Subject: Joint modules for our robot arms

We build the arms that load machines in our own plants, run them two shifts a day and repair them ourselves. Please design a range of hollow-shaft joint modules with strain wave gearing: one powered axis in one round case, drive electronics included. We need 1,500 of each size a year. For trials, send one of each and a second 40.

Every output must reach 119 deg/s, turn endlessly on 48 V DC and carry the rest of the arm without outboard support. Our links fix the interfaces. The size is the fixed pilot's diameter in mm (h7), and nothing behind it may be wider.

Size: rated/peak N m; output pilot; output screws on circle; fixed screws on circle; greatest length without plugs; cable bundle through the middle.
40: 1.65/3.3; 29; 8×M2/25; 8×M2/36; 55; 3.5
52: 3/6.5; 38; 8×M2.5/34.5; 8×M2.5/47; 75; 7
70: 9.6/34; 50; 8×M3/44; 8×M3/64; 85; 9.5
80: 30/66; 60; 12×M3/54; 8×M3/74; 90; 9.5
90: 50/102; 70; 16×M3/62; 8×M3/84; 95; 11
110: 84/194; 85; 16×M4/77; 8×M4/102; 105; 11

One of each plus the second 40 may weigh 9 kg together.

When power fails, the 52 and larger must hold their peak torque; the 40 only turns a tool. Each joint must know its output angle at switch-on without moving. Our controller speaks CAN, and supply and bus should pass from joint to joint where the current allows.

The plants are indoors and dry, but grease must not reach the parts we handle. Our fitters must be able to change the electronics and anything that wears without scrapping the rest.

This is an upper-middle product: we pay for precision and repairability, not for show. We expect you to have turning, milling, grinding, sheet metal, casting, moulding and board assembly within reach, and the usual bearing, gear and motor suppliers.

# The design

**What the torques ask of the motor**

A strain wave stage with 200 teeth on the flexspline and 202 in the rigid gear, flexspline held, gives 202 / 2 = 101. The output's 119 deg/s then needs 2,000 rpm. I assume that the gear passes 70%, so the motor torque is the joint torque / 70.7, plus my estimate for the drag of seal and bearings.

The 80 is the tightest in continuous duty: 30 / 70.7 + 0.04 = 0.46 N m, against 0.50 from a 58 x 11 mm stator. At peak it is the 70: 34 / 70.7 + 0.036 = 0.52 N m, against 2.5 x 0.23 = 0.58. The 110 needs 1.27 N m all day and gets 1.48 from a 94 x 11 mm stator. I buy frameless motors and bond them in, which saves a second set of bearings and a coupling.

**Getting cables, gear and bearings into one short case**

The flexspline can be a cup or a hat. A cup is clamped on its floor. In the 40 that floor would lie between a 12 mm shaft and a 20 mm cup, which leaves 4 mm a side for screws, and the front shaft bearing would have to move behind it. A hat is clamped by its outward brim, on a 36 mm circle, and its inside stays free. The hub with the front bearing goes in there. I take the hat in all six sizes.

The output bearing carries the whole arm on one side. For the 110, two ball bearings that fit an 85 mm output would be 85 x 110 x 13 each. They would fill the case to its pilot, with no metal left for your M4 screws on 102. A crossed roller bearing takes tilting in one row, and its outer ring, 18.5 mm high, has room for the holes. So that ring becomes part of the case. In the 40 and 52 the rigid gear is also the bearing's inner ring and has your output threads.

**Carrying torque through thin rings**

From the 70 up, your output screws pass through flange and rigid gear into the inner ring and carry the torque by friction. In the 90 each of the sixteen M3 needs 102 / (0.15 x 0.031 x 16) = 1.4 kN. On 5 mm² of thread that is 270 MPa, easy for class 12.9. The flange's own four M2.5 only keep the stack together until the link is on.

The brim works the same way. Your eight fixed screws pass through ring, brim and front plate into the housing and carry the torque alone. They are strained most in the 90: 102 / (0.15 x 0.042 x 8) = 2.0 kN each, or 400 MPa, still within class 12.9. The price is long screws: 24 to 33 mm more than your link is thick. My own four only keep the stack together until the link is on, so they can be small: M2, and M2.5 in the 110. M3 and M4 heads would stand 3 to 4 mm proud of your fixed face, and sinking them would leave no wall beside the output seal. The small heads lie in notches, 4.2 or 5 mm wide, that are open to the pilot's rim, and 0.9 mm of steel stays beside the seal. In the 40 and 52 your screws stay in the black ring.

**Keeping the cam on centre**

The cam lifts the teeth by only 0.1 to 0.3 mm, so its position matters more than anything else in the case. The front plate centres in the brim, the brim in the crossed roller ring and, from the 70 up, the rigid gear in the inner ring, each with 0.01 mm of play. The front bearing is held between a lip and a snap ring and locates the shaft. The rear one floats under a wave washer of 9 to 46 N, so heights that add up along the stack hardly load the bearings.

The shaft is 42CrMo4, turned and then ground on its seats. Two flats drive the cam, and a press fit of 0.016 to 0.026 mm holds it against the gear's thrust. I estimate 1.8 times the thrust at the loosest fit; that needs a test.

**Brake and angle sensing at the rear**

A brake on the output of the 110 would need 194 N m. On the motor shaft 2.2 N m does it: 2.2 x 101 = 222. The others hold 8.1, 45, 81 and 121 N m, all above peak. Springs apply it, so a cut supply drops it. The 12 V, 60 ohm coil takes 0.2 A to hold and is pulsed to 24 V to release.

An angle sensor at the output would need leads past the gear. Instead a stainless tube runs from the flange back through the shaft. Its code disc lies inside the motor's, and one board reads both. The tube also lines the cable way: 4.3, 8, 10.8 and 13 mm clear. It turns in a small ball bearing in the cover, which takes the cables' side pull.

**Case and boards**

Front plate, housing, carrier and cover are 6061-T6, turned from bar or tube and then milled. Die casting would need a tool for each, and the registers would still have to be turned to within hundredths. At 1,500 a year I don't want those tools. To get more out of each setup, the 80 uses the rear end of the 70 and the 110 that of the 90; their housings step down to it. Those rear pieces then run at 3,000 a year. The flange is 7075-T6.

The drive board lies in the cover, and its transistors give their heat to a pedestal there through a gap pad. Power sockets end 0.2 mm inside the rear face. Stop and CAN plugs stand proud, so they can be pulled straight out. The 40 has room for two combined sockets only. The motor and brake leads lie in a part turn of slack round the case, so their plugs reach the board before it is seated. No inner lead crosses a moving joint.

**Assembly and repair**

The stator goes into the housing and the rotor onto the shaft. The front plate takes seal, bearing and shaft, then the gear with its bearing, and last the cam, from the toothed end. This front end is screwed to the housing. Carrier with brake, rear bearing and motor code disc follow from behind, then flange and tube, output code disc, reader, board and cover.

For the board, a fitter removes the cover and three screws. The carrier has two screws of its own, so the encoders keep their zero while only the cover is off. The board's screws also hold the reader, so a new board needs a new calibration. For the brake he must also draw off both code disc hubs and the rear bearing, and calibrate again. That bearing comes off by its outer ring, so he should fit a new one. To press it on, the shaft's front end must stand on an anvil, so link, flange and tube come off too. The hubs have a groove or threads for a puller.

**Check against the brief**

- Rated and peak torque: the motors cover both by calculation, but the 80's 7% to spare at rated torque rests on my assumed 70%. If the gear passes less than 65%, the 80 needs a stronger motor; measure that before release. The gear sets are bought by their rated torque, so their peak is to be tested, as is heating in a closed arm.
- Speed: 2,000 / 101 x 6 = 119 deg/s; to be tested at 48 V under load.
- Life on two shifts: not shown. It must be worked out from your duty cycle for gear, bearings, seals and brake.
- Endless turning: met by the joint itself, which has no stop and no lead across it. Your cable bundle twists, so it needs a slip ring.
- Interfaces: met in size, open in angle. Pilots, threads and circles have your sizes, and the fixed pilot's h7 is in the order for the crossed roller bearing. From the 70 up my four screw heads lie at least 1.4 mm below the fixed face, so your links need no pockets there. The fixed screws stand 30 and 60 degrees apart by turns (45 in the 52), the 80's output screws 22.5 and 45. Evenly drilled links won't fit these, so I need your hole patterns.
- Length: met, with 47, 65, 75.4, 78, 85.8 and 94 mm.
- Width behind the pilot: met. Housing and front plate are 0.5 mm smaller. At the pilot's own size the plate's general tolerance would let it come out 0.3 mm wider; so it stays at least 0.2 mm under the pilot's nominal size. The gear's brim has the pilot's nominal size, but is ordered with limits 0.05 to 0.2 mm below it, and h7 takes at most 0.035 mm off the pilot.
- Cable way: met; the smallest place is 4.3 mm for 3.5.
- Mass of the seven: budget 7.2 kg, my estimate from the drawn pieces 7.9, against 9. Met on either figure; to be weighed.
- Overhung load: to be tested. The brief gives torque only; I assume 1, 2, 5, 8, 12 and 20 kg on the flanges and have no tilting rating yet. The bearing maker's ratings must first be set against your arm's tilting moments.
- Holding at power loss: met by calculation from the 52 up. The 40 has no brake.
- Angle at switch-on: met, by absolute encoders of 19 bits.
- CAN and chaining: met within limits. The chain carries 15 A, or 1 A through the 40. The 110 takes 14 A at peak and needs its own feed. The 52 to 90 together would take 16.1 A, so a chain of all four needs a second feed or a current limit.
- Grease: lip seals at output and shaft and O-rings at the brim, but only a 0.25 mm gap between the flange's boss and the hollow shaft; to be tested, and if grease gets through to the boards, that gap needs a seal. The cover is open at sockets and, from the 52 up, at vents, which suits a dry plant only.
- Repair: met for brake and electronics, at the price of a rear bearing with each brake. The gear set comes out once the cam is drawn off; in the 52 the front plate must leave the housing first, because four screws hold it to the gear from behind, and that costs a rear bearing too. The front bearing and the cover's are held by retaining compound, so changing them, and the shaft seal behind the front one, is to be tested. Stator and rotor are bonded in and are not a fitter's job.
- Cost: not costed.

Some thin places remain. The 40's tube has 0.35 mm of wall at its rear journal, the price of a 4.3 mm cable way through a 5 mm bearing. The 52's output threads have 0.5 mm of steel outside them, and the flange's holes over them 0.4 mm of aluminium; your pilot and screw circle leave no more. The tube's strength under cable pull and the threads' under your screws' preload are still to be calculated. And from the 70 up, every output screw and every fixed screw must be in before the joint is loaded.

design.py (build123d, millimetres) builds the pieces and their assembly, and ends with product, the parts list, where each made piece names the folder of its shop programs. Part 1 of 2:

FILE: design.py
"""A range of hollow-shaft strain wave joint modules: two of size 40, and one each of 52, 70, 80, 90 and 110.

Each is one servo axis. From the front: output flange, rigid gear, crossed roller bearing (the black ring), hat flexspline
(its brim is the silver band), front plate, motor, brake, carrier, two encoders, drive board, rear cover.
Heights that end in _z are measured from a unit's rear face. Angles run about its axis from +x.
"""
import math
from collections import namedtuple
from functools import cache

from build123d import *


# ---------------------------------------------------------------- standard parts
Bearing = namedtuple("Bearing", "name bore d w")
MR85, MR128, B679 = Bearing("MR85", 5, 8, 2.5), Bearing("MR128", 8, 12, 3.5), Bearing("679", 9, 14, 4.5)
B6700, B6701, B6702 = Bearing("6700", 10, 15, 4), Bearing("6701", 12, 18, 4), Bearing("6702", 15, 21, 4)
B6703, B6704 = Bearing("6703", 17, 23, 4), Bearing("6704", 20, 27, 4)
B6804, B6805, B6806 = Bearing("6804", 20, 32, 7), Bearing("6805", 25, 37, 7), Bearing("6806", 30, 42, 7)
RING_SHARE = 0.34  # of a ball bearing's section, in each ring
SHOULDER_SHARE = 0.3  # of that section, covered by a shoulder

Thread = namedtuple("Thread", "d pitch core clear head key seat")  # ISO metric; head and key of ISO 4762; seat: its counterbore
M1_6, M2, M2_5 = Thread(1.6, 0.35, 1.25, 1.8, 3, 1.5, 3.4), Thread(2, 0.4, 1.6, 2.2, 3.8, 1.5, 4.2), Thread(2.5, 0.45, 2.05, 2.7, 4.5, 2, 5)
M3, M4 = Thread(3, 0.5, 2.5, 3.4, 5.5, 2.5, 6), Thread(4, 0.7, 3.3, 4.5, 7, 3, 7.5)
Screw = namedtuple("Screw", "standard thread length")
CAP, BUTTON, PAN = "ISO4762", "ISO7380", "ISO7045"
LOW_HEAD = {(PAN, M1_6): (3.2, 1.3), (PAN, M2): (4, 1.6), (BUTTON, M2_5): (4.7, 1.4)}  # across, high

# drill: for its pins; without, it is soldered on pads. offset: of the row of pins, across the body
Socket = namedtuple("Socket", "name poles pitch length width height drill offset", defaults=[0, 0])
PICO2, PICO3, PICO4 = (Socket("Molex PicoBlade, 1 A", poles, 1.25, 1.25 * poles + 1.75, 3.2, 5.7, 0.5, -0.45) for poles in (2, 3, 4))  # with their plugs
MOTOR_10A, MOTOR_15A = Socket("3 mm pitch, 10 A", 3, 3, 10, 4.6, 12, 1.2), Socket("3.5 mm pitch, 15 A", 3, 3.5, 12, 5.2, 13, 1.4)
SIGNAL = Socket("JST GH, 1 A", 4, 1.25, 8.25, 4.25, 4.25)  # supply and bus of the 40; its plug fits no other socket of the range
CAN, STOP = (Socket("JST PH, 2 A", poles, 2, 2 * poles + 1.9, 4.5, 6, 0.75, 0.55) for poles in (2, 3))  # their plugs stand proud of the cover, and pull straight out
POWER = Socket("5 mm pitch, 15 A", 2, 5, 10.2, 5.2, 6.8, 1.7)
TAIL_PLAY, TAIL_L = 0.2, 2.1  # a pin in its hole
SHROUD_T, SHROUD_SHARE, SHROUD_FLOOR = 0.4, 0.65, 1  # an inner socket's wall, its share of the mated height, its floor
Can = namedtuple("Can", "value d height")  # an electrolytic capacitor of the 48 V link
HEADER = Socket("1.27 mm pitch, board to board", 8, 1.27, 5.4, 3.4, 3)

# ---------------------------------------------------------------- sizes that all units share
RATIO = 101  # 202 teeth in the rigid gear, 200 on the flexspline, which is held
OUTPUT_SPEED = 119  # degrees a second, at 2000 rpm of the motor
RELIEF = 0.5  # housing and front plate under the black ring
SEAM, EDGE, LEAD = 0.15, 0.2, 0.3  # chamfers: at seams, at plain edges, at lead-ins
HAIRLINE = 0.05  # the three sections of the silver case meet flush
FOOT_EDGE, RING_EDGE = 0.6, 0.4
SLIP, BOND = 0.03, 0.05  # on the diameter: play of a pilot, bond line
GEAR_FIT = 0.01  # play of the three pilots from front bearing to rigid gear, which centre the cam
FRONT_TRUE, REAR_TRUE = 0.015, 0.02  # zones of position of the shaft's two bearing seats
TIGHT, SLIDING = 0.006, 0.02  # interference of a bearing ring or dowel (k5, M6, m6); play of a ring that floats
AIR = 0.3  # least gap between what turns and what stands
END_GAP = 0.4  # at both ends of the shaft, where the heights of the whole stack add up; only its front bearing locates it
SKIRT = 1.5  # each section of the case laps the one behind it
SPIGOT_H, SPIGOT_WALL = 1.5, 1  # front plate in the housing
RIDGE_H = 0.8  # brim in the black ring
RACE_GAP = 0.2  # between the rings of the crossed roller bearing
ENTRY_PLAY = 0.1  # the flange's holes over the output threads of the 40 and 52; from the 70 up they are clearance holes, as in the rigid gear
TOOTH_PLAY = 0.1  # the teeth of the bought gear set are drawn as two plain bands
CORD, GROOVE_W, GROOVE_DEPTH = 1, 1.5, 0.75  # O-rings on both faces of the brim
STATOR_RIM, WINDING_RIM, WINDING_GAP = 1.2, 1.8, 0.8  # shoulder and bare rim of the stack, gap over the coils
STATOR_SHOULDER_H = 1.8
MOTOR_GAP, ROTOR_OVER, SHOE_T = 0.4, 1, 0.8  # air gap; magnets beyond the stack; the teeth's shoes
SEAT_STEP = 1  # rotor's seat under the seal's track
SEAL_LEAD = 22  # degrees: the cone that opens the shaft seal's lip
CLIP_T, CLIP_GROOVE_W, CLIP_GROOVE, CLIP_LAND = 0.5, 0.55, 0.4, 0.6  # snap ring over the front bearing; its groove, and the hub beyond
CLIP_GAP = 25  # degrees between its ends
LABYRINTH = 0.5  # on the diameter, between the flange's boss and the shaft: it keeps the grease in the gear
BOSS_STEP = 1.2  # shoulder for an inner ring
BOARD_T, STANDOFF_H, STANDOFF_D, READER_T = 1.6, 3, 4, 1.4
READER_PILOT_H = 0.8  # the carrier's recess that centres the reader
COVER_LIP, BOSS_WALL = 0.6, 0.8  # behind and round the tube's bearing in the cover
TUBE_SKIM = 0.1  # the hub's seat under the tube's drawn size
DISC_GAP, DISC_T, HUB_T, HUB_SEAT = 0.5, 0.8, 0.8, 2.2  # code discs and their hubs
OUTPUT_HUB_H, HUB_WALL, HUB_LIP = 4, 0.8, 1  # its lip stops on the tube's shoulder
PULL_GROOVE_W, PULL_GROOVE, PULL_RIM = 0.8, 0.3, 0.6  # a puller draws the output's hub off by this groove
PULL_ANGLES = (0, 120, 240)  # and the motor's hub by three threads
WASHER_H, LIP_T = 0.7, 0.6  # wave washer as fitted, and the lip in front of it
LINING_T, BRAKE_PLATE_T, BRAKE_PLAY = 1.2, 1, 0.05  # brake, drawn released
BRAKE_VOLTS, BRAKE_OHMS = 12, 60  # its coil holds at these volts and releases at twice as many, which the lowest supply gives
BRAKE_PILOT_H, BRAKE_RIM, SPACER_D = 0.5, 1.9, 3  # its screws and spacers stand BRAKE_RIM from its edge
SPACER_TURN = 15  # degrees from each screw that holds the brake to a spacer, whose screw has a thread of its own
SQUARE_LEAD = 3  # the corners of the brake's square rise from a cone of this length
PAD_GAP, PAD_T = 2, 2.5  # gap pad under the bridge: fitted and free
TUBE_END_Z = 0.5
WINDOW_PLAY, WINDOW_R = 0.5, 1.1  # round a socket in the cover
PLUG_PLAY, DEEP_WINDOW_R, CAN_PLAY = 0.8, 1.6, 0.6  # round an inner socket and round a capacitor, in carrier and reader
PHASE_SWEEP = 120  # degrees round the case: the phase leads' slack, by which their plug reaches the board before that is seated
TROUGH_PCD, TROUGH_W, TROUGH_DEPTH = 23, 6, 2.5  # in the 40's carrier, where the others have room round the brake for that slack
VENTS, VENT_W, VENT_L, VENT_PITCH = 5, 1, 8, 1.8
PANEL_W, PANEL_L, LABEL_W, LABEL_L, PANEL_DEPTH = 10, 9.6, 2.2, 20, 0.3  # sunk fields round the vents and for the label
LAMP_D = 2.5
BOARD_SCREW = Screw(PAN, M2, 10)  # through board, spacer and reader
BOARD_GRIP = BOARD_SCREW.length - BOARD_T - STANDOFF_H - READER_T
BRAKE_SCREW, BRAKE_GRIP = Screw(CAP, M2, 6), 3
BRIM_SCREW = Screw(CAP, M2, 6)
REAR_DOWEL_D, REAR_DOWEL_L = 2, 6
TAP_PAST, DRILL_PAST = 2, 2  # pitches: thread beyond a screw's tip, drilled hole beyond the thread
DRILL_POINT = 140
QUARTERS = (0, 90, 180, 270)


def around(*offsets):
    """Those angles, repeated in each quarter."""
    return tuple(quarter + offset for quarter in QUARTERS for offset in offsets)


def columns(kind, **rows):
    """One object for each column of a table of sizes."""
    return [kind(dict(zip(rows, column))) for column in zip(*rows.values())]


def shoulder_d(bearing):
    """Bore of a shoulder that touches the outer ring only."""
    return round(bearing.d - SHOULDER_SHARE * (bearing.d - bearing.bore), 1)


class Rear:
    """A rear end: cover, drive board, encoders and carrier. The 80 has that of the 70, the 110 that of the 90."""

    def __init__(r, sizes):
        vars(r).update(sizes)
        r.d = r.name - RELIEF
        r.pedestal_z = r.board_z - PAD_GAP
        r.reader_z = r.board_z + BOARD_T + STANDOFF_H
        r.carrier_z = r.reader_z + READER_T
        r.disc_z = r.carrier_z + DISC_GAP
        r.shaft_z = r.disc_z + DISC_T + HUB_T + END_GAP
        r.bearing_z = r.shaft_z + HUB_SEAT
        r.washer_z = r.bearing_z + r.bearing.w
        r.brake_z = r.washer_z + WASHER_H + LIP_T
        r.housing_z = r.seam_z + SKIRT
        r.cover_top_z = r.carrier_z - READER_PILOT_H
        r.tube_bearing_z = COVER_LIP + AIR
        r.tube_shoulder_z = r.disc_z + DISC_T + HUB_T - OUTPUT_HUB_H + HUB_LIP
        r.board_d, r.board_bore = r.room_d - 0.7, r.tube_bearing.bore + 1.4
        r.pocket_d, r.boss_d = r.room_d - 2, r.tube_bearing.d + 2 * BOSS_WALL
        r.cover_bore = r.tube_bearing.bore + 1
        r.inner_disc_bore = r.tube_d + 2 * HUB_WALL + BOND
        r.dish_d = r.inner_disc_d + 1
        r.outer_disc_bore = r.dish_d + 2 * HUB_WALL + BOND
        r.recess_d = r.outer_disc_d + 1
        r.pull_pcd = (r.hub_seat_d + r.dish_d + BOSS_STEP) / 2
        r.brake_pcd = r.brake_d - 2 * BRAKE_RIM
        r.cover_grip = r.cover_screw.length - (r.housing_z - r.screw_sink)
        r.carrier_grip = 2 * r.carrier_screw.thread.d
        r.carrier_seat_z = r.housing_z + r.carrier_grip - r.carrier_screw.length


R40, R52, R70, R90 = columns(
    Rear,
    name=(40, 52, 70, 90),
    bore=(4.3, 8, 10.8, 13),
    tube_d=(5.8, 9.5, 13, 16),
    tube_fit=(0.025, 0.03, 0.04, 0.04),  # interference of the output's disc hub on it
    tube_bearing=(MR85, B679, B6701, B6702),  # in the cover: it takes the side pull of those cables, and centres the output's code disc
    shaft_bore=(6.3, 10.2, 14, 17),
    bearing=(MR128, B6701, B6703, B6704),
    washer_bore=(9.8, 14.8, 19.8, 23.6),
    washer_t=(0.15, 0.25, 0.25, 0.3),
    washer_free=(1.2, 1.4, 1.35, 1.5),
    waves=(3, 3, 4, 4),
    preload=(9, 25, 34, 46),  # N, which that washer gives as fitted: 2 to 4% of the bearing's rating
    hub_seat_d=(7.8, 11.8, 16.5, 19.5),
    hub_fit=(0.025, 0.035, 0.04, 0.04),  # interference; the 40's and 52's shafts are too thin for more
    pull_thread=(M1_6, M2, M2, M2),
    seam_z=(19.2, 27.3, 27.3, 22),  # between carrier and motor housing
    line_z=(0, 6.3, 0, 0),
    register_d=(37.9, 49.7, 67.5, 87.5),
    room_d=(31.2, 42, 58.6, 77),
    base_t=(1.2, 1.5, 1.5, 2),
    board_z=(5.2, 7, 7, 7),
    cover_screw=(Screw(CAP, M1_6, 22), Screw(CAP, M2, 30), Screw(CAP, M2_5, 30), Screw(CAP, M2_5, 25)),
    screw_sink=(1.8, 2.2, 3, 3),
    cover_pcd=(34.6, 46, 63, 82),
    cover_angles=((0, 120, 240), (67, 187, 307), around(30), around(30)),
    dowel_angle=(160, 130, 165, 165),
    carrier_screw=(Screw(CAP, M1_6, 10), Screw(CAP, M1_6, 16), Screw(CAP, M2, 16), Screw(CAP, M2, 12)),  # they keep the encoders' zero while the cover is off
    carrier_angles=((45, 225), (100, 280), (90, 270), (90, 270)),
    standoff_pcd=(25.4, 35.4, 51, 69),
    standoff_angles=((60, 180, 300), (100, 225, 332), (65, 170, 305), (65, 170, 305)),
    inner_disc_d=(12, 19, 27, 34),
    outer_disc_d=(19, 28, 39, 53),
    brake_d=(0, 32, 45, 61),  # the 40 has no brake
    brake_angles=((), (15, 125, 255), (35, 145, 265), (35, 145, 265)),
    square_d=(0, 15.6, 20.6, 25),  # on the shaft, for the friction disc
    square_af=(0, 13.4, 18.4, 21.4),
    plug_r=(13.1, 17.4, 25.2, 33.5),
    motor_plug=(PICO3, PICO3, MOTOR_10A, MOTOR_15A),
    motor_angle=(97, 58, 0, 0),
    phase_d=(0.7, 0.9, 1.5, 1.9),  # over the insulation
    aux_plug=(PICO2, PICO4, PICO4, PICO4),  # thermistor and brake
    aux_angle=(263, 165, 110, 110),
    aux_sweep=(60, 60, 95, 95),  # degrees of slack in those leads
    lead_r=(12.5, 18.5, 26, 34.5),  # where the slack lies
    lead_z=(19, 26.5, 26.5, 27.5),
    can=(None, None, Can("22uF 80V", 6.3, 7.7), Can("33uF 80V", 8, 10)),  # they stand through the reader, into the carrier
    can_pcd=(0, 0, 48.6, 64.6),
    can_angles=((), (), (87, 232), (88, 192, 228, 248)),
    header_at=((-7.5, -7.5), (-4, 11), (-18, -10), (-22, -13)),
    power_at=((), ((0.4, -13.4), (6.2, -13.4)), ((-2, -18), (4, -18)), ((-1, -24), (5, -24))),
    signal=(SIGNAL, STOP, STOP, STOP),  # the stop loop; on the 40 supply and bus
    signal_at=(((-2.5, 8), (-2.5, -8)), ((-10.7, 3.2),), ((-13, 4.4),), ((-16, 4.4),)),
    can_at=((), ((-10.7, -4.3), (-16.2, -4.3)), ((-13, -3.4), (-19, -3.4)), ((-16, -3.4), (-22, -3.4))),
    signal_turn=(0, 90, 90, 90),
    vents_at=(None, (0, 14), (0, 19), (0, 26)),
    label_x=(9, 15, 20, 26),
    lamp_at=((-9.5, 2.8), (12.5, 13.5), (-13, 18), (-17, 24)),
    pedestal_x=(4.5, 7.5, 9, 11),
    pocket_r=(3.5, 3.5, 5.5, 5.5),
    pad=((8.7, 6, 10), (12.5, 8, 10), (15.5, 11, 20), (20.5, 17, 28)),  # middle in x, width, length
)


class Size:
    """The front of a unit: flange, gear, output bearing, motor and brake."""

    def __init__(s, sizes):
        vars(s).update(sizes)
        r = s.rear
        s.case_d = s.d - RELIEF
        s.flange_z = s.length - s.flange_t
        s.gear_z = s.flange_z - s.gear_h
        s.ring_top_z = s.length - s.proud
        s.ring_z = s.ring_top_z - s.ring_h
        s.brim_z = s.ring_z - s.brim_t
        s.plate_z = s.brim_z - s.plate_t
        s.inner_ring_z = s.ring_z + RIDGE_H + AIR
        s.race_z = s.inner_ring_z + 0.85 * s.roller_d
        s.ring_bore, s.race_d = s.gear_d + 2 * RACE_GAP, s.gear_d + RACE_GAP
        s.brim_bore = s.gear_d - 1
        s.gear_bore = s.teeth_d + TOOTH_PLAY
        s.cup_bore = s.wave_d + 2 * s.lift + 2 * SLIP
        s.cam_top_z = s.flange_z - s.pilot_h - END_GAP
        s.cam_z = s.cam_top_z - s.wave_w
        s.boss_z = s.cam_top_z - s.boss_l
        s.tube_top_z = s.length - max(s.mouth_r + 0.5, s.flange_t)
        s.seal_z = s.brim_z - s.web_t
        s.bearing_z = s.seal_z + s.seal_w + s.lip_t
        s.clip_z = s.bearing_z + s.bearing.w
        s.stack_z = s.seal_z - WINDING_GAP - s.coil_h - s.stack_h
        s.rotor_z, s.rotor_h = s.stack_z - ROTOR_OVER, s.stack_h + 2 * ROTOR_OVER
        s.rotor_bore = s.track_d - SEAT_STEP
        s.armature_z = r.brake_z + s.magnet_h
        s.lining_z = s.armature_z + s.iron_t + BRAKE_PLAY
        s.square_top_z = s.lining_z + LINING_T + BRAKE_PLATE_T
        s.ring_grip = s.ring_screw.length - (s.ring_top_z - s.ring_sink - s.plate_z)
        s.flange_grip = s.flange_screw.length - (s.length - s.flange_sink - (s.flange_z if s.one_piece else s.gear_z))
        s.entry_d = s.output_thread.d + ENTRY_PLAY if s.one_piece else s.output_thread.clear
        s.dowel_z = s.plate_z - s.dowel_grip


S40, S52, S70, S80, S90, S110 = columns(
    Size,
    rear=(R40, R52, R70, R70, R90, R90),
    d=(40, 52, 70, 80, 90, 110),  # h7 pilot of the fixed side
    length=(47, 65, 75.4, 78, 85.8, 94),
    rated=(1.65, 3, 9.6, 30, 50, 84),  # N m
    peak=(3.3, 6.5, 34, 66, 102, 194),  # N m
    payload=(1, 2, 5, 8, 12, 20),  # kg on the flange, an estimate
    grams=(196, 392, 893, 1240, 1739, 2545),
    # flange
    gear_d=(29, 38, 50, 60, 70, 85),  # h7 pilot of the output
    flange_d=(28.5, 37.9, 49.5, 59.5, 69.5, 84.5),
    flange_edge=(0.4, 0.2, 0.4, 0.4, 0.4, 0.4),
    flange_t=(2, 3, 3, 3, 3, 3),
    proud=(4.5, 5.5, 10, 10.5, 11.5, 15),  # flange above the black ring
    mouth_r=(0.8, 1, 2.5, 2.8, 4.5, 4.5),
    field_d=(0, 27.5, 0, 0, 0, 0),  # the sunk middle of the 52's face
    output_pcd=(25, 34.5, 44, 54, 62, 77),
    output_thread=(M2, M2_5, M3, M3, M3, M4),
    output_angles=(*[around(22.5, 67.5)] * 3, around(22.5, 45, 67.5), *[around(11.25, 33.75, 56.25, 78.75)] * 2),
    pin_pcd=(0, 34, 0, 0, 0, 0),  # two holes for the user's locating pins
    # From the 70 up the user's screws pass through flange and rigid gear into the inner ring, and carry the torque: by friction 95, 175, 270 and 590 N m.
    # The flange's own four keep the stack together until the link is on.
    flange_screw=(Screw(PAN, M1_6, 3), Screw(PAN, M1_6, 4), *[Screw(BUTTON, M2_5, 12)] * 2, *[Screw(BUTTON, M2_5, 16)] * 2),
    flange_pcd=(24, 33, 44, 53, 62, 77),
    flange_sink=(1.4, 1.8, 1.8, 1.8, 1.8, 1.8),
    flange_notched=(False, False, True, False, False, False),
    register_d=(21.6, 29.4, 37.5, 46, 54, 67),  # in the rigid gear, clear of its teeth: it centres the flange
    pilot_h=(0.8, 0.8, 1.2, 1.2, 1.2, 1.2),
    boss_l=(3, 4, 6, 6, 8, 10),  # inside the shaft
    # gear set
    gear_size=(8, 11, 14, 17, 20, 25),
    one_piece=(True, True, False, False, False, False),  # the small rigid gears are the output bearing's inner ring too, and have the user's threads
    gear_h=(4.5, 5, 6, 6.5, 7.5, 9),
    brim_t=(1.5, 1.5, 2.4, 2.5, 3, 3),
    teeth_d=(21, 28.4, 35.6, 43.6, 51, 63.4),
    cup_wall=(0.2, 0.25, 0.3, 0.3, 0.35, 0.4),
    wave_d=(20, 27, 34, 42, 49, 61),  # flexible bearing when round
    cam_d=(15, 20.5, 25, 30, 36, 45),
    cam_seat_d=(9.6, 14.6, 19.5, 19.5, 24.5, 29.5),  # on the shaft
    cam_af=(9, 13.8, 18.5, 18.5, 23.3, 28.3),  # across its two flats
    cam_fit=(0.016, 0.02, 0.026, 0.026, 0.026, 0.026),  # that seat over the cam's H6 bore: this fit alone takes the gear's thrust
    cam_thread=(M1_6, M1_6, M2, M2_5, M3, M3),  # for a puller
    wave_w=(3.5, 4.5, 6, 6, 7, 9),
    lift=(0.1, 0.15, 0.2, 0.2, 0.25, 0.3),  # of the cam, on the radius
    # crossed roller bearing
    ring_h=(7.5, 8, 14, 16, 17.5, 18.5),
    inner_bore=(21.8, 30, 38, 46, 54, 67),
    roller_d=(2, 2, 4.5, 5.5, 6, 7),
    lip_seal_d=(31.6, 41.2, 58, 68, 78, 95),
    lip_seal_w=(1.5, 2, 3, 3, 3.5, 4),
    oring_bore=(30.5, 40, 55, 65, 75, 92),
    ring_pcd=(36, 47, 64, 74, 84, 102),
    mount_thread=(M2, M2_5, M3, M3, M3, M4),
    # The 40 and 52 have the user's threads in the black ring. From the 70 up his eight screws pass through ring, brim and plate into the housing,
    # and clamp the brim: by friction alone 85, 100, 140 and 285 N m. The unit's own four keep the stack together until the link is on.
    mount_depth=(4, 5, 5, 5, 6, 8),
    mount_angles=(around(15, 75), around(0, 45), *[around(15, 75)] * 4),
    ring_screw=(Screw(CAP, M1_6, 12), Screw(CAP, M2, 12), *[Screw(CAP, M2, 20)] * 3, Screw(CAP, M2_5, 25)),
    ring_angles=(around(45), around(22.5, 67.5), *[around(45)] * 4),
    ring_sink=(1.8, 2.8, 3.4, 5.5, 7.5, 5),  # under the user's face; the seats stay clear of the output seal's
    brim_angles=((), around(45), (), (), (), ()),  # screws from behind, whose heads lie in notches of the 52's housing
    dowel_d=(2, 2, 2, 3, 3, 4),  # two, tight in brim and black ring, which are reamed together; they clock plate and housing
    dowel_l=(8, 8, 16, 16, 16, 16),
    dowel_grip=(3, 3, 6, 6, 6, 6),
    dowel_angles=((90, 270), (101, 281), (90, 270), (0, 180), (90, 270), (90, 270)),  # the 80's keep clear of its zero mark
    dowel_float=(0, 0, 0.4, 0.4, 0.4, 0.4),  # the large plates and housings take them in radial slots, so much longer than wide; the pilots alone centre
    # front plate and motor
    plate_t=(2, 2, 3, 3, 3, 3.5),
    mark_angles=((), (), (), (270,), (), ()),  # a drilled zero mark in the plate's rim
    step_z=(0, 0, 0, 37, 0, 22),  # where the housing steps down to a smaller rear end
    brim_pilot_h=(0.9, 0.9, 1.6, 1.8, 2, 2),  # front plate in the brim
    web_t=(2.5, 3, 2.5, 0.2, 2, 2.5),  # of the plate, behind the brim: 1.25 or more stay under the O-ring; the 80's recess lies within the pilot
    hub_d=(18.4, 25.4, 31.5, 37, 43, 49),
    bearing=(B6700, B6702, B6704, B6804, B6805, B6806),
    track_d=(12, 17, 22, 22, 28, 32),  # for the shaft seal
    seal_d=(16, 23, 28, 30, 35, 42),
    seal_w=(3, 3, 4, 4, 4, 4),
    lip_t=(0.7, 0.8, 1, 1, 1, 1),
    hollow_d=(7.7, 11.8, 15.5, 15.5, 20, 22),  # the shaft's mouth
    stator_d=(31, 40, 58, 58, 76, 94),
    spigot_d=(31, 40, 58, 64, 76, 94),  # the front plate's, in the housing; the 80's long stack reaches into it
    stator_bore=(18, 25, 38, 38, 52, 62),
    stack_h=(5, 8, 5, 11, 10, 11),
    coil_h=(2, 3, 3, 2.5, 4, 4),
    slots=(12, 12, 18, 18, 18, 24),
    poles=(10, 14, 16, 16, 20, 22),
    # N m all day, and two and a half times that at peak. At rated torque the gear, which passes 70%, asks for 0.023, 0.042, 0.14, 0.42, 0.71 and 1.19;
    # the lip seal and the two shielded bearings take 0.011, 0.021, 0.036, 0.04, 0.06 and 0.08 more.
    motor_torque=(0.04, 0.095, 0.23, 0.5, 0.88, 1.48),
    # brake: each holds more than its joint's peak
    magnet_h=(0, 4.5, 4.5, 4.5, 5.5, 7),
    iron_t=(0, 1.2, 1.2, 1.2, 1.2, 1.8),  # the armature, and the magnet's floor behind the coil: both carry the whole flux
    spring_turns=((), (30,), *[(30, 90)] * 2, *[(30, 45, 75, 90)] * 2),  # degrees from each of the brake's screws: three, six or twelve springs
    brake_torque=(0, 0.08, 0.45, 0.8, 1.2, 2.2),  # N m
)
PIN_D, PIN_ANGLES, PIN_DEPTH = 2.5, (45, 225), 2  # the 52's pin holes go on into the rigid gear
MARK_D, MARK_DEPTH = 1.5, 0.5
FIELD_DEPTH = 0.2
LINE_W, LINE_DEPTH = 0.4, 0.1
BRIM_NOTCH_W, BRIM_NOTCH_DEPTH = 5, 2.3
OUTPUT_DEPTH = 2  # diameters of thread behind them
FLOOR_T = 8  # of the 110's housing, behind the windings
BALLS = 23  # in the flexible bearing
THIN_LEAD_D = 0.6  # thermistor and brake

Unit = namedtuple("Unit", "name size place turn")
LYING_HEADING = -34
UNITS = [
    Unit("110", S110, Pos(37, 82), 79),
    Unit("80", S80, Pos(-71.5, 57), 45),
    Unit("90", S90, Pos(143, 11), 49),
    Unit("70", S70, Pos(-153, 2), 45),
    Unit("52", S52, Pos(66.5, -102), 26),
    Unit("40", S40, Pos(-3, -119), 5),
    Unit("40 lying", S40, Pos(-98.5, -105, S40.d / 2) * Rot(Z=LYING_HEADING) * Rot(Y=90), 0),
]


# ---------------------------------------------------------------- sketches and holes that many pieces use
UP = (Align.CENTER, Align.CENTER, Align.MIN)
DOWN = (Align.CENTER, Align.CENTER, Align.MAX)
OVER = Rot(X=180)


def circle_of(pcd, angles, z=0):
    """Places on a bolt circle, each with its x pointing outward."""
    return [Rot(Z=angle) * Pos(pcd / 2, 0, z) for angle in angles]


def half_section(*corners):
    """A turned outline from its corners: (diameter, z), or (diameter, z, chamfer). A negative chamfer is a radius."""
    with BuildSketch(Plane.XZ) as section:
        Polygon(*[(d / 2, z) for d, z, *_ in corners], align=None)
        for d, z, edge in (corner for corner in corners if len(corner) == 3):
            corner = section.vertices().sort_by_distance((d / 2, z))[0]
            if edge > 0:
                chamfer(corner, edge)
            else:
                fillet(corner, -edge)
    return section.sketch


def ring_section(bore, d, z0, z1, edge=None):
    """The outline of a plain ring."""
    broken = (edge,) if edge else ()
    return half_section((bore, z0, *broken), (d, z0, *broken), (d, z1, *broken), (bore, z1, *broken))


def point_h(d):
    """Height of a drill's point."""
    return d / 2 / math.tan(math.radians(DRILL_POINT / 2))


def tap_depths(thread, grip):
    """Depth of the thread and of the drilled hole for a screw that goes in by grip."""
    tapped = round(grip + TAP_PAST * thread.pitch, 1)
    return tapped, round(tapped + DRILL_PAST * thread.pitch, 1)


def ream_depths(d, grip):
    """Core size, reamed depth and drilled depth of a blind hole for a dowel."""
    return d - 0.2, grip + 0.3, grip + 1


def blind_hole(d, depth, core=0, drilled=0):
    """A hole with its drill's point, going down from z = 0. Behind a tapped or reamed one lies the rest of its drilled core."""
    rest = [(core, -depth), (core, -drilled), (0, -drilled - point_h(core))] if core else [(0, -depth - point_h(d))]
    with BuildPart() as hole:
        revolve(half_section((0, 0), (d, 0), (d, -depth), *rest), Axis.Z)
    return hole.part


def tapped_hole(thread, grip):
    tapped, drilled = tap_depths(thread, grip)
    return blind_hole(thread.d, tapped, thread.core, drilled)


def dowel_hole(d, grip):
    core, reamed, drilled = ream_depths(d, grip)
    return blind_hole(d, reamed, core, drilled)


def oval_arcs(d, lift):
    """The cam's outline as four arcs: how far their centres lie off the axis, the radius at the lobes, the radius between them."""
    off = 2 * lift / (2 - math.sqrt(2))
    return off, d / 2 + lift - off, d / 2 - lift + off


def oval(d, lift):
    off, lobe, _ = oval_arcs(d, lift)
    y = lobe * math.sin(math.radians(45))
    x = off + y
    with BuildSketch() as sketch:
        with BuildLine():
            for side in (1, -1):
                ThreePointArc((side * x, -side * y), (side * (d / 2 + lift), 0), (side * x, side * y))
                ThreePointArc((side * x, side * y), (0, side * (d / 2 - lift)), (-side * x, side * y))
        make_face()
    return sketch.sketch


def plug_windows(r):
    """The ways for the two inner plugs: (middle, turn, length, width)."""
    return [(tuple(Vector(r.plug_r, 0).rotate(Axis.Z, angle))[:2], angle + 90, plug.length + 2 * PLUG_PLAY, plug.width + 2 * PLUG_PLAY)
            for plug, angle in ((r.motor_plug, r.motor_angle), (r.aux_plug, r.aux_angle))]


def socket_corners(socket, places, turn):
    """Two opposite corners of the room that each of those sockets needs."""
    across, along = socket.width / 2 + WINDOW_PLAY, socket.length / 2 + WINDOW_PLAY
    dx, dy = (across, along) if turn else (along, across)
    return [(x + side * dx, y + side * dy) for x, y in places for side in (-1, 1)]


def socket_windows(r):
    """The cover's openings: one for the power pair, and one for each row of signal sockets; rows that meet make an L."""
    signal, can = socket_corners(r.signal, r.signal_at, r.signal_turn), socket_corners(CAN, r.can_at, r.signal_turn)
    windows = []
    for row in (socket_corners(POWER, r.power_at, 90), signal + can[:2], can) if r.power_at else (signal[:2], signal[2:]):
        (x0, x1), (y0, y1) = ((min(values), max(values)) for values in zip(*row))
        windows.append((((x0 + x1) / 2, (y0 + y1) / 2), 90 * (y1 - y0 > x1 - x0), max(x1 - x0, y1 - y0), min(x1 - x0, y1 - y0)))
    return windows


def plug_places(r, z=0):
    """The motor plug's and the sensor plug's."""
    return [place * Rot(Z=90) for place in circle_of(2 * r.plug_r, (r.motor_angle, r.aux_angle), z)]


def outer_places(spots, turn, z=0):
    """Of sockets that face rearward."""
    return [Pos(*xy, z) * Rot(Z=turn) * OVER for xy in spots]


def pin_places(socket):
    return [Pos((k - (socket.poles - 1) / 2) * socket.pitch, socket.offset) for k in range(socket.poles)]


def window_sketch(windows, radius):
    with BuildSketch() as sketch:
        for middle, turn, length, width in windows:
            with Locations(middle):
                RectangleRounded(length, width, radius, rotation=turn)
    return sketch.sketch


def notch_sketch(pcd, angles, width, z):
    """Seats for screw heads that are open to the rim."""
    with BuildSketch(Plane.XY.offset(z)) as sketch:
        with Locations(*circle_of(pcd + width, angles)):
            SlotCenterToCenter(width, width)
    return sketch.sketch


def dowel_slots(s, z):
    """Their flanks clock a piece; along the radius the dowels are free."""
    with BuildSketch(Plane.XY.offset(z)) as sketch:
        with Locations(*circle_of(s.ring_pcd, s.dowel_angles)):
            SlotCenterToCenter(s.dowel_float, s.dowel_d + BOND)
    return sketch.sketch


# ---------------------------------------------------------------- made pieces
def flange_section(s):
    """Origin: the face that lies on the rigid gear."""
    r, boss, pilot, seat = s.rear, s.hollow_d - LABYRINTH, s.register_d - SLIP, s.rear.tube_d + BOND
    end, floor = s.boss_z - s.flange_z, s.tube_top_z - s.flange_z
    if s.field_d:
        middle = [(r.bore, s.flange_t - FIELD_DEPTH, -s.mouth_r), (s.field_d - 2 * FIELD_DEPTH, s.flange_t - FIELD_DEPTH), (s.field_d, s.flange_t)]
    else:
        middle = [(r.bore, s.flange_t, -s.mouth_r)]
    return half_section(
        *middle, (s.flange_d, s.flange_t, s.flange_edge), (s.flange_d, 0, SEAM), (pilot, 0), (pilot, -s.pilot_h, SEAM),
        (boss, -s.pilot_h), (boss, end, EDGE), (seat, end, LEAD), (seat, floor), (r.bore, floor))


@cache
def make_output_flange(s):
    thread = s.flange_screw.thread
    with BuildPart() as flange:
        revolve(flange_section(s), Axis.Z)
        with Locations(*circle_of(s.output_pcd, s.output_angles, s.flange_t)):
            Hole(s.entry_d / 2)
        with Locations(*circle_of(s.flange_pcd, QUARTERS, s.flange_t)):
            CounterBoreHole(thread.clear / 2, thread.seat / 2, s.flange_sink)
        if s.flange_notched:
            extrude(notch_sketch(s.flange_pcd, QUARTERS, thread.seat, s.flange_t), -s.flange_sink, mode=Mode.SUBTRACT)
        if s.pin_pcd:
            with Locations(*circle_of(s.pin_pcd, PIN_ANGLES, s.flange_t)):
                Hole(PIN_D / 2)
    return flange.part


def tube_section(s):
    """Origin: the rear end, which slides in the cover's bearing. Beyond the shoulder lies the seat of the output's disc hub."""
    r = s.rear
    journal, seat = r.tube_bearing.bore - SLIDING / 2, r.tube_d - TUBE_SKIM
    shoulder, top = r.tube_shoulder_z - TUBE_END_Z, s.tube_top_z - TUBE_END_Z
    return half_section((r.bore, 0, 0.1), (journal, 0, 0.1), (journal, shoulder), (seat, shoulder), (seat, shoulder + OUTPUT_HUB_H),
                        (r.tube_d, shoulder + OUTPUT_HUB_H + LEAD), (r.tube_d, top, EDGE), (r.bore, top, EDGE))


@cache
def make_output_tube(s):
    with BuildPart() as tube:
        revolve(tube_section(s), Axis.Z)
    return tube.part


def plate_section(s):
    """Origin: the face that lies on the housing. The hub holds the front bearing between a lip and a snap ring, and the shaft seal below them."""
    spigot, mouth, pilot = s.spigot_d + BOND - SLIP, s.spigot_d - 2 * SPIGOT_WALL, s.brim_bore - GEAR_FIT
    recess, bore, lip = s.stator_d - 2 * SPIGOT_WALL, s.bearing.d - TIGHT, shoulder_d(s.bearing)
    floor, seat, step = s.seal_z - s.plate_z, s.bearing_z - s.plate_z, s.plate_t + s.brim_pilot_h
    top = seat + s.bearing.w + CLIP_GROOVE_W + CLIP_LAND
    return half_section(
        (mouth, -SPIGOT_H, EDGE), (spigot, -SPIGOT_H, LEAD), (spigot, 0), (s.case_d, 0, SEAM), (s.case_d, s.plate_t, SEAM),
        (pilot, s.plate_t), (pilot, step, EDGE), (s.hub_d, step), (s.hub_d, top, LEAD), (bore, top, EDGE),
        (bore, seat), (lip, seat), (lip, seat - s.lip_t), (s.seal_d, seat - s.lip_t), (s.seal_d, floor, LEAD), (recess, floor),
        *([(recess, 0, EDGE), (mouth, 0)] if mouth > recess else []))


def groove_section(s, z):
    """An O-ring's groove, from z up."""
    middle = s.oring_bore + CORD
    return ring_section(middle - GROOVE_W, middle + GROOVE_W, z, z + GROOVE_DEPTH)


def through_screws(s, more=()):
    """Thread and angles of the screws that pass through black ring, brim and front plate: the unit's own, and in the large sizes the user's.
    more: angles of further holes like the unit's own."""
    own = [(s.ring_screw.thread, s.ring_angles + more)]
    return own if s.one_piece else own + [(s.mount_thread, s.mount_angles)]


@cache
def make_front_plate(s):
    with BuildPart() as plate:
        revolve(plate_section(s), Axis.Z)
        revolve(groove_section(s, s.plate_t - GROOVE_DEPTH), Axis.Z, mode=Mode.SUBTRACT)
        clip = s.clip_z - s.plate_z
        revolve(ring_section(s.bearing.bore, s.bearing.d + 2 * CLIP_GROOVE, clip, clip + CLIP_GROOVE_W), Axis.Z, mode=Mode.SUBTRACT)
        for thread, angles in through_screws(s, s.brim_angles):
            with Locations(*circle_of(s.ring_pcd, angles)):
                Hole(thread.clear / 2)
        if s.dowel_float:
            extrude(dowel_slots(s, 0), s.plate_t, mode=Mode.SUBTRACT)
        else:
            with Locations(*circle_of(s.ring_pcd, s.dowel_angles)):
                Hole((s.dowel_d + BOND) / 2)
        for place in circle_of(s.case_d, s.mark_angles, s.plate_t / 2):
            with Locations(place * Rot(Y=90)):
                add(blind_hole(MARK_D, MARK_DEPTH), mode=Mode.SUBTRACT)
    return plate.part


def housing_section(s):
    """Origin: the face that lies on the carrier. The stator goes in from the front."""
    r = s.rear
    top, stack, step = s.plate_z - r.housing_z, s.stack_z - r.housing_z, s.step_z - r.housing_z
    seat, clear = s.stator_d + BOND, s.stator_d - 2 * STATOR_RIM
    outside = [(r.d, -SKIRT, HAIRLINE), (r.d, step), (s.case_d, step, LEAD)] if step > 0 else [(s.case_d, -SKIRT, LEAD if s.step_z else HAIRLINE)]
    mouth, sunk = s.spigot_d + BOND, top - SPIGOT_H - AIR
    entry = [(mouth, top, LEAD), (mouth, sunk), (seat, sunk, LEAD)] if mouth > seat else [(seat, top, LEAD)]
    if clear > r.room_d:
        inside = [(clear, FLOOR_T), (r.room_d, FLOOR_T, LEAD), (r.room_d, 0, LEAD)]
    else:
        inside = [(clear, stack - STATOR_SHOULDER_H, EDGE), (r.room_d, stack - STATOR_SHOULDER_H), (r.room_d, 0, LEAD)]
    return half_section((r.register_d, -SKIRT, LEAD), *outside, (s.case_d, top, SEAM), *entry, (seat, stack),
                        (clear, stack), *inside, (r.register_d, 0))


@cache
def make_motor_housing(s):
    r = s.rear
    top = s.plate_z - r.housing_z
    with BuildPart() as housing:
        revolve(housing_section(s), Axis.Z)
        with Locations(*circle_of(s.ring_pcd, s.ring_angles, top)):
            add(tapped_hole(s.ring_screw.thread, s.ring_grip), mode=Mode.SUBTRACT)
        core, finished, drilled = ream_depths(s.dowel_d + BOND, s.dowel_grip)
        with Locations(*circle_of(s.ring_pcd, s.dowel_angles, top)):
            add(blind_hole(core, drilled) if s.dowel_float else dowel_hole(s.dowel_d + BOND, s.dowel_grip), mode=Mode.SUBTRACT)
        if s.dowel_float:
            extrude(dowel_slots(s, top), -finished, mode=Mode.SUBTRACT)
        if not s.one_piece:
            with Locations(*circle_of(s.ring_pcd, s.mount_angles, top)):
                add(tapped_hole(s.mount_thread, s.mount_depth), mode=Mode.SUBTRACT)
        if s.brim_angles:
            extrude(notch_sketch(s.ring_pcd, s.brim_angles, BRIM_NOTCH_W, top), -BRIM_NOTCH_DEPTH, mode=Mode.SUBTRACT)
        with Locations(*[at * OVER for at in circle_of(r.cover_pcd, r.carrier_angles)]):
            add(tapped_hole(r.carrier_screw.thread, r.carrier_grip), mode=Mode.SUBTRACT)
        with Locations(*[at * OVER for at in circle_of(r.cover_pcd, r.cover_angles)]):
            add(tapped_hole(r.cover_screw.thread, r.cover_grip), mode=Mode.SUBTRACT)
        with Locations(*[at * OVER for at in circle_of(r.cover_pcd, [r.dowel_angle])]):
            add(dowel_hole(REAR_DOWEL_D, REAR_DOWEL_L / 2), mode=Mode.SUBTRACT)
    return housing.part


def shaft_section(s, stock=0):
    """Origin: the rear end. The seal's track is the largest diameter: rotor and rear bearing go on from behind it, and seal, front bearing
    and cam from the front, the seal with its back first. stock: left for grinding."""
    r = s.rear
    hub_d, rear_d, track, front_d, cam_d = (d + stock for d in (r.hub_seat_d, r.bearing.bore + TIGHT, s.track_d, s.bearing.bore + TIGHT, s.cam_seat_d + s.cam_fit))
    seat, shoulder, rotor_top = s.rotor_bore - BOND, r.bearing.bore + BOSS_STEP, s.rotor_z + s.rotor_h
    cone_d = round(s.track_d - 2 * s.lip_t * math.tan(math.radians(SEAL_LEAD)), 1)
    if r.brake_d:
        square = [(shoulder, r.washer_z, EDGE), (shoulder, s.armature_z - SQUARE_LEAD), (r.square_d, s.armature_z), (r.square_d, s.rotor_z - 1), (seat, s.rotor_z)]
    else:
        square = [(shoulder, r.washer_z), (shoulder, s.rotor_z - 1), (seat, s.rotor_z)]
    bore = [(s.hollow_d, s.boss_z - END_GAP), (r.shaft_bore, s.boss_z - END_GAP - 1)]
    corners = [
        (r.shaft_bore, r.shaft_z, EDGE), (hub_d, r.shaft_z, LEAD), (hub_d, r.bearing_z + AIR), (rear_d, r.bearing_z + AIR + 0.5),
        (rear_d, r.washer_z), *square, (seat, rotor_top), (track, rotor_top, SEAM), (track, s.bearing_z - s.lip_t), (cone_d, s.bearing_z),
        (front_d, s.bearing_z), (front_d, s.clip_z - AIR - 0.5), (cam_d, s.clip_z - AIR), (cam_d, s.cam_top_z, LEAD), (s.hollow_d, s.cam_top_z, EDGE), *bore]
    return half_section(*[(d, z - r.shaft_z, *edge) for d, z, *edge in corners])


@cache
def make_cam_shaft(s):
    r = s.rear
    with BuildPart() as shaft:
        revolve(shaft_section(s), Axis.Z)
        with BuildSketch(Plane.XY.offset(s.cam_z - AIR - r.shaft_z)):  # the two flats that drive the cam
            Circle(s.cam_d / 2)
            Rectangle(s.cam_af, s.cam_d + 1, mode=Mode.SUBTRACT)
        extrude(amount=s.wave_w + AIR, mode=Mode.SUBTRACT)
        if r.brake_d:
            with BuildSketch():  # the square that drives the friction disc
                Circle(r.square_d)
                Rectangle(r.square_af, r.square_af, mode=Mode.SUBTRACT)
            extrude(amount=s.square_top_z - r.shaft_z, mode=Mode.SUBTRACT)
    return shaft.part


def carrier_section(r):
    """Origin: the floor of the recess in which the reader lies."""
    floor, lip, top, rim = (z - r.carrier_z for z in (r.bearing_z, r.washer_z + WASHER_H, r.brake_z, r.housing_z))
    register, step, pilot, face = r.register_d - SLIP, rim - SKIRT - BOND, top + BRAKE_PILOT_H, -READER_PILOT_H
    front = []
    if rim > pilot + 1:
        front += [(r.room_d, rim, LEAD), (r.room_d, pilot)]
    if r.brake_d:
        front += [(r.brake_d + BOND, pilot, EDGE), (r.brake_d + BOND, top)]
    return half_section(
        (r.register_d, face - SKIRT, LEAD), (r.d, face - SKIRT, HAIRLINE), (r.d, step, HAIRLINE), (register, step), (register, rim, LEAD), *front,
        (r.washer_bore, top, EDGE), (r.washer_bore, lip), (r.bearing.d + SLIDING, lip), (r.bearing.d + SLIDING, floor, LEAD),
        (r.recess_d, floor), (r.recess_d, 0, EDGE), (r.board_d + BOND, 0), (r.board_d + BOND, face, EDGE), (r.register_d, face))


def brake_seat(r):
    """Height of the brake screws' seats above the floor of the reader's recess."""
    return r.brake_z + BRAKE_GRIP - BRAKE_SCREW.length - r.carrier_z


def can_depth(r):
    """Of the carrier's pockets over the capacitors, whose vents need room."""
    return r.board_z + BOARD_T + r.can.height + 2 * CAN_PLAY - r.carrier_z


@cache
def make_rear_carrier(r):
    rim = r.housing_z - r.carrier_z
    with BuildPart() as carrier:
        revolve(carrier_section(r), Axis.Z)
        with Locations(*circle_of(r.cover_pcd, r.cover_angles)):
            Hole(r.cover_screw.thread.clear / 2)
        with Locations(*circle_of(r.cover_pcd, [r.dowel_angle], rim)):
            add(dowel_hole(REAR_DOWEL_D + BOND, REAR_DOWEL_L / 2), mode=Mode.SUBTRACT)
        with Locations(*[at * OVER for at in circle_of(r.standoff_pcd, r.standoff_angles)]):
            add(tapped_hole(M2, BOARD_GRIP), mode=Mode.SUBTRACT)
        if r.brake_d:
            with Locations(*[at * OVER for at in circle_of(r.brake_pcd, r.brake_angles)]):
                CounterBoreHole(M2.clear / 2, M2.seat / 2, brake_seat(r))
        with Locations(*[at * OVER for at in circle_of(r.cover_pcd, r.carrier_angles, -READER_PILOT_H)]):
            thread = r.carrier_screw.thread
            CounterBoreHole(thread.clear / 2, (thread.head + EDGE) / 2, r.carrier_seat_z - r.cover_top_z)
        extrude(window_sketch(plug_windows(r), DEEP_WINDOW_R), rim, both=True, mode=Mode.SUBTRACT)
        if r.can:
            with Locations(*circle_of(r.can_pcd, r.can_angles)):
                Cylinder(r.can.d / 2 + CAN_PLAY, can_depth(r), align=UP, mode=Mode.SUBTRACT)
        if not r.brake_d:
            revolve(ring_section(TROUGH_PCD - TROUGH_W, TROUGH_PCD + TROUGH_W, rim - TROUGH_DEPTH, rim), Axis.Z, mode=Mode.SUBTRACT)
    return carrier.part


def cover_section(r):
    """Origin: the rear face."""
    register, step, seat, relief = r.register_d - SLIP, r.cover_top_z - SKIRT - BOND, r.tube_bearing.d - TIGHT, shoulder_d(r.tube_bearing)
    return half_section((r.cover_bore, 0, EDGE), (r.d, 0, FOOT_EDGE), (r.d, step, HAIRLINE), (register, step), (register, r.cover_top_z, LEAD),
                        (r.room_d, r.cover_top_z, LEAD), (r.room_d, r.pedestal_z), (seat, r.pedestal_z, LEAD), (seat, r.tube_bearing_z),
                        (relief, r.tube_bearing_z), (relief, COVER_LIP), (r.cover_bore, COVER_LIP))


def pocket_sketch(r, inset=0):
    """Room for the board's tall parts. It leaves standing the bearing's boss, and the pedestal that takes the bridge's heat."""
    with BuildSketch(Plane.XY.offset(r.base_t)) as pocket:
        Circle(r.pocket_d / 2 - inset)
        Circle(r.boss_d / 2 + inset, mode=Mode.SUBTRACT)
        with Locations((r.pedestal_x - inset, 0)):
            Rectangle(r.d, r.d, align=(Align.MIN, Align.CENTER), mode=Mode.SUBTRACT)
        if inset < r.pocket_r:
            fillet(pocket.vertices().group_by(Axis.X)[-1], r.pocket_r - inset)
    return pocket.sketch


@cache
def make_rear_cover(r):
    thread = r.cover_screw.thread
    with BuildPart() as cover:
        revolve(cover_section(r), Axis.Z)
        if r.line_z:
            revolve(ring_section(r.d - 2 * LINE_DEPTH, r.d + 1, r.line_z, r.line_z + LINE_W), Axis.Z, mode=Mode.SUBTRACT)
        extrude(pocket_sketch(r), r.pedestal_z - r.base_t, mode=Mode.SUBTRACT)
        extrude(window_sketch(socket_windows(r), WINDOW_R), r.pedestal_z, mode=Mode.SUBTRACT)
        with Locations(*[at * OVER for at in circle_of(r.cover_pcd, r.cover_angles)]):
            CounterBoreHole(thread.clear / 2, thread.seat / 2, r.screw_sink)
        with Locations(r.lamp_at):
            Hole(LAMP_D / 2)
        with BuildSketch():
            with Locations((r.label_x, 0)):
                SlotOverall(LABEL_L, LABEL_W, rotation=90)
            if r.vents_at:
                with Locations(r.vents_at):
                    RectangleRounded(PANEL_W, PANEL_L, WINDOW_R)
        extrude(amount=PANEL_DEPTH, mode=Mode.SUBTRACT)
        if r.vents_at:
            with BuildSketch():
                with Locations(r.vents_at), GridLocations(VENT_PITCH, 0, VENTS, 1):
                    SlotOverall(VENT_L, VENT_W, rotation=90)
            extrude(amount=r.base_t, mode=Mode.SUBTRACT)
    return cover.part


def motor_hub_section(r):
    """Origin: the face that clamps the rear bearing's inner ring. It is dished to pass over the output's code disc."""
    bore, collar, pilot = r.hub_seat_d - r.hub_fit, r.bearing.bore + BOSS_STEP, r.outer_disc_bore - BOND
    seat = r.disc_z + DISC_T - r.bearing_z
    return half_section((bore, 0, EDGE), (collar, 0), (collar, -AIR), (r.outer_disc_d, -AIR, EDGE), (r.outer_disc_d, seat), (pilot, seat),
                        (pilot, seat - DISC_T, EDGE), (r.dish_d, seat - DISC_T, EDGE), (r.dish_d, -HUB_SEAT), (bore, -HUB_SEAT, EDGE))

@cache
def make_motor_disc_hub(r):
    with BuildPart() as hub:
        revolve(motor_hub_section(r), Axis.Z)
        with Locations(*circle_of(r.pull_pcd, PULL_ANGLES)):
            Hole(r.pull_thread.d / 2)
    return hub.part


def output_hub_section(r):
    """Origin: the face that carries the code disc. It is pressed on the tube up to its lip."""
    bore, lip, sleeve, end = r.tube_d - TUBE_SKIM - r.tube_fit, r.tube_bearing.bore + BOND, r.inner_disc_bore - BOND, HUB_T - OUTPUT_HUB_H
    return half_section((bore, HUB_T, LEAD), (r.inner_disc_d, HUB_T, EDGE), (r.inner_disc_d, 0), (sleeve, 0), (sleeve, end, EDGE),
                        (lip, end, EDGE), (lip, end + HUB_LIP), (bore, end + HUB_LIP))


@cache
def make_output_disc_hub(r):
    groove, sleeve = HUB_T - OUTPUT_HUB_H + PULL_RIM, r.inner_disc_bore - BOND
    with BuildPart() as hub:
        revolve(output_hub_section(r), Axis.Z)
        revolve(ring_section(sleeve - 2 * PULL_GROOVE, sleeve + 1, groove, groove + PULL_GROOVE_W), Axis.Z, mode=Mode.SUBTRACT)
    return hub.part


@cache
def make_drive_board(r):
    """Origin: its rear side, which carries the outer sockets."""
    with BuildPart() as board:
        with BuildSketch():
            Circle(r.board_d / 2)
            Circle(r.board_bore / 2, mode=Mode.SUBTRACT)
            with Locations(*circle_of(r.standoff_pcd, r.standoff_angles)):
                Circle(M2.clear / 2, mode=Mode.SUBTRACT)
            inner = zip((r.motor_plug, r.aux_plug), ([place] for place in plug_places(r)))
            outer = [(socket, outer_places(spots, r.signal_turn)) for socket, spots in ((POWER, r.power_at), (r.signal, r.signal_at), (CAN, r.can_at))]
            for socket, places in (*inner, *outer):
                if socket.drill and places:
                    with Locations(*[(place * pin).position for place in places for pin in pin_places(socket)]):
                        Circle(socket.drill / 2, mode=Mode.SUBTRACT)
        extrude(amount=BOARD_T)
    return board.part


# ---------------------------------------------------------------- bought: gear set and output bearing
@cache
def make_flexspline(s):
    """Origin: under the brim. The diaphragm holds its end of the cup round; the toothed end is drawn round at the size of the lobes"""
    cup, top = s.wave_d + 2 * s.cup_wall, s.cam_top_z - s.brim_z
    band, under, ridge = s.cam_z - s.brim_z - AIR, s.brim_t - s.cup_wall, s.brim_t + RIDGE_H
    with BuildPart() as hat:
        revolve(half_section(
            (s.brim_bore, 0, SEAM), (s.d, 0, SEAM), (s.d, s.brim_t, SEAM), (s.ring_bore - GEAR_FIT, s.brim_t), (s.ring_bore - GEAR_FIT, ridge, SEAM),
            (s.brim_bore, ridge), (s.brim_bore, s.brim_t), (cup, s.brim_t, -0.5), (cup, band - 2), (s.teeth_d, band), (s.teeth_d, top, SEAM),
            (s.cup_bore, top), (s.cup_bore, band), (s.wave_d, band - 2), (s.wave_d, under, -0.5 - s.cup_wall), (s.brim_bore, under)), Axis.Z)
        for thread, angles in through_screws(s, s.brim_angles):
            with Locations(*circle_of(s.ring_pcd, angles)):
                Hole(thread.clear / 2)
        with Locations(*circle_of(s.ring_pcd, s.dowel_angles)):
            Hole(s.dowel_d / 2)
    return hat.part


def race_reach(s):
    """Half the diagonal of the crossed rollers' square way."""
    return s.roller_d * math.sin(math.radians(45))


def inner_race(s):
    """Corners of the output bearing's inner ring, from its bore round to the top of its raceway. z = 0 lies at gear_z."""
    race, reach, bottom = s.race_z - s.gear_z, race_reach(s), s.inner_ring_z - s.gear_z
    mouth = reach - RACE_GAP / 2
    return [(s.inner_bore, bottom, EDGE), (s.gear_d, bottom), (s.gear_d, race - mouth), (s.race_d - 2 * reach, race), (s.gear_d, race + mouth)]


def roller_places(s):
    """The rollers lean inward and outward in turn. They are drawn on the inner ring"""
    pairs = int(math.pi * s.race_d / (2.6 * s.roller_d))
    places = circle_of(s.race_d - 0.1, [180 * k / pairs for k in range(2 * pairs)], s.race_z - s.gear_z)
    return [at * Rot(Y=45 if k % 2 else -45) for k, at in enumerate(places)]


def output_threads(s, z):
    """The flange's own screws and the user's: thread, places, depth. All end well above the raceway."""
    return [(s.flange_screw.thread, circle_of(s.flange_pcd, QUARTERS, z), tap_depths(s.flange_screw.thread, s.flange_grip)[0]),
            (s.output_thread, circle_of(s.output_pcd, s.output_angles, z), OUTPUT_DEPTH * s.output_thread.d)]


@cache
def make_rigid_gear(s):
    """Origin: the face that lies on the bearing's inner ring or, where the two are one, the foot of the teeth."""
    pilot, register = s.inner_bore - GEAR_FIT, s.gear_h - s.pilot_h - 0.1
    if s.one_piece:
        foot = [(s.gear_bore, 0), (s.inner_bore, -1), *inner_race(s)]
    else:
        foot = [(s.gear_bore, -s.pilot_h), (pilot, -s.pilot_h, SEAM), (pilot, 0), (s.gear_d, 0, EDGE)]
    with BuildPart() as gear:
        revolve(half_section(*foot, (s.gear_d, s.gear_h, EDGE), (s.register_d, s.gear_h, SEAM), (s.register_d, register), (s.gear_bore, register)), Axis.Z)
        for thread, places, depth in output_threads(s, s.gear_h):
            with Locations(*places):
                Hole(*((thread.d / 2, depth) if s.one_piece else (thread.clear / 2,)))
        if s.pin_pcd:
            with Locations(*circle_of(s.pin_pcd, PIN_ANGLES, s.gear_h)):
                Hole(PIN_D / 2, PIN_DEPTH)
        if s.one_piece:
            with Locations(*roller_places(s)):
                Cylinder(s.roller_d / 2, 0.9 * s.roller_d)
    return gear.part


def cam_pull_places(s):
    """In the middle of the cam's lobes."""
    return circle_of((s.cam_af + s.cam_d) / 2 + s.lift, (0, 180), s.wave_w)


@cache
def make_wave_cam(s):
    """The gear maker's ground cam, bored H6 to order. Origin: its rear face. Its sleeve clamps the front bearing's inner ring on the shaft."""
    sleeve, end = s.bearing.bore + min(SHOULDER_SHARE * (s.bearing.d - s.bearing.bore), 3), s.clip_z - s.cam_z
    with BuildPart() as cam:
        with BuildSketch() as bore:
            Circle(s.cam_seat_d / 2)
            Rectangle(s.cam_af + SLIDING, s.cam_d, mode=Mode.INTERSECT)
        with BuildSketch() as lobes:
            add(oval(s.cam_d, s.lift))
            add(bore.sketch, mode=Mode.SUBTRACT)
        extrude(lobes.sketch, s.wave_w)
        chamfer(cam.faces().sort_by(Axis.Z)[0].inner_wires()[0].edges(), SEAM)
        revolve(ring_section(s.cam_seat_d + 2 * EDGE, sleeve, end, 0), Axis.Z)
        with Locations(*cam_pull_places(s)):
            Hole(s.cam_thread.d / 2, s.wave_w - 1)
    return cam.part


@cache
def make_flexible_bearing(s):
    """Origin: its rear face. Drawn as the cam bends it, and in one piece, though its outer ring stands with the flexspline"""
    section = (s.wave_d - s.cam_d) / 2
    race, ball, track = 0.24 * section, 0.62 * section, (s.wave_d + s.cam_d) / 4
    with BuildPart() as bearing:
        with BuildSketch():
            for d, mode in ((s.wave_d, Mode.ADD), (s.wave_d - 2 * race, Mode.SUBTRACT), (s.cam_d + 2 * race, Mode.ADD), (s.cam_d, Mode.SUBTRACT)):
                add(oval(d, s.lift), mode=mode)
        extrude(amount=s.wave_w)
        angles = [360 * k / BALLS for k in range(BALLS)]
        with Locations(*[Rot(Z=a) * Pos(track + s.lift * math.cos(math.radians(2 * a)), 0, s.wave_w / 2) * Rot(Y=90) for a in angles]):
            Sphere(ball / 2)
    return bearing.part


def ring_threads(s):
    """In the black ring of the small sizes: the user's from the front, and the brim screws' from behind, which run into them."""
    tapped = [(s.mount_thread, circle_of(s.ring_pcd, s.mount_angles, s.ring_h), s.mount_depth)] if s.one_piece else []
    if s.brim_angles:
        tapped += [(BRIM_SCREW.thread, [at * OVER for at in circle_of(s.ring_pcd, s.brim_angles)], s.ring_h - s.mount_depth)]
    return tapped


@cache
def make_bearing_outer_ring(s):
    """The black ring. Origin: the face that lies on the brim."""
    race, reach, seal = s.race_z - s.ring_z, race_reach(s), s.ring_h - s.lip_seal_w
    mouth = reach - RACE_GAP / 2
    with BuildPart() as ring:
        revolve(half_section(
            (s.ring_bore, 0, SEAM), (s.d, 0, SEAM), (s.d, s.ring_h, RING_EDGE), (s.lip_seal_d, s.ring_h, EDGE), (s.lip_seal_d, seal), (s.ring_bore, seal),
            (s.ring_bore, race + mouth), (s.race_d + 2 * reach, race), (s.ring_bore, race - mouth)), Axis.Z)
        revolve(groove_section(s, 0), Axis.Z, mode=Mode.SUBTRACT)
        for thread, angles in through_screws(s):
            with Locations(*circle_of(s.ring_pcd, angles)):
                Hole(thread.clear / 2)
        for thread, places, depth in ring_threads(s):
            with Locations(*places):
                Hole(thread.d / 2, depth)
        with Locations(*circle_of(s.ring_pcd, s.dowel_angles)):
            Cylinder(s.dowel_d / 2, s.dowel_z + s.dowel_l - s.ring_z, align=UP, mode=Mode.SUBTRACT)
        if s.ring_sink:
            extrude(notch_sketch(s.ring_pcd, s.ring_angles, s.ring_screw.thread.seat, s.ring_h), -s.ring_sink, mode=Mode.SUBTRACT)
    return ring.part


@cache
def make_bearing_inner_ring(s):
    """Of the large sizes. Origin: the face that carries the rigid gear."""
    with BuildPart() as ring:
        revolve(half_section(*inner_race(s), (s.gear_d, 0, EDGE), (s.inner_bore, 0, EDGE)), Axis.Z)
        for thread, places, depth in output_threads(s, 0):
            with Locations(*places):
                Hole(thread.d / 2, depth)
        with Locations(*roller_places(s)):
            Cylinder(s.roller_d / 2, 0.9 * s.roller_d)
    return ring.part


@cache
def make_lip_seal(bore, d, w):
    """Origin: its back. The lip points to +z."""
    case, lip = 0.22 * (d - bore), 0.3 * (d - bore)
    with BuildPart() as seal:
        revolve(half_section((bore + lip, 0), (d, 0), (d, w, EDGE), (d - case * 1.6, w), (d - case * 1.6, 0.35 * w), (bore + 1.6 * lip, 0.35 * w),
                             (bore + lip, 0.85 * w), (bore, 0.85 * w), (bore, 0.6 * w)), Axis.Z)
    return seal.part


@cache
def make_oring(bore):
    with BuildPart() as ring:
        Torus((bore + CORD) / 2, CORD / 2)
    return ring.part


# ---------------------------------------------------------------- bought: ball bearings
def ball_track(b, more=0):
    """The circle that the balls sweep."""
    with BuildSketch(Plane.XZ) as track:
        with Locations(((b.d + b.bore) / 4, b.w / 2)):
            Circle((b.d - b.bore) / 8 + more)
    return track.sketch


@cache
def make_outer_ring(b):
    """With its two shields, which don't touch the inner ring."""
    ring = RING_SHARE * (b.d - b.bore)
    with BuildPart() as outer:
        revolve(half_section((b.d - ring, 0), (b.d, 0, EDGE), (b.d, b.w, EDGE), (b.d - ring, b.w)), Axis.Z)
        revolve(ball_track(b, SLIP), Axis.Z, mode=Mode.SUBTRACT)
        for z in (EDGE, b.w - EDGE - AIR):
            revolve(ring_section(b.bore + ring + 2 * SLIP, b.d - ring, z, z + AIR), Axis.Z)
    return outer.part
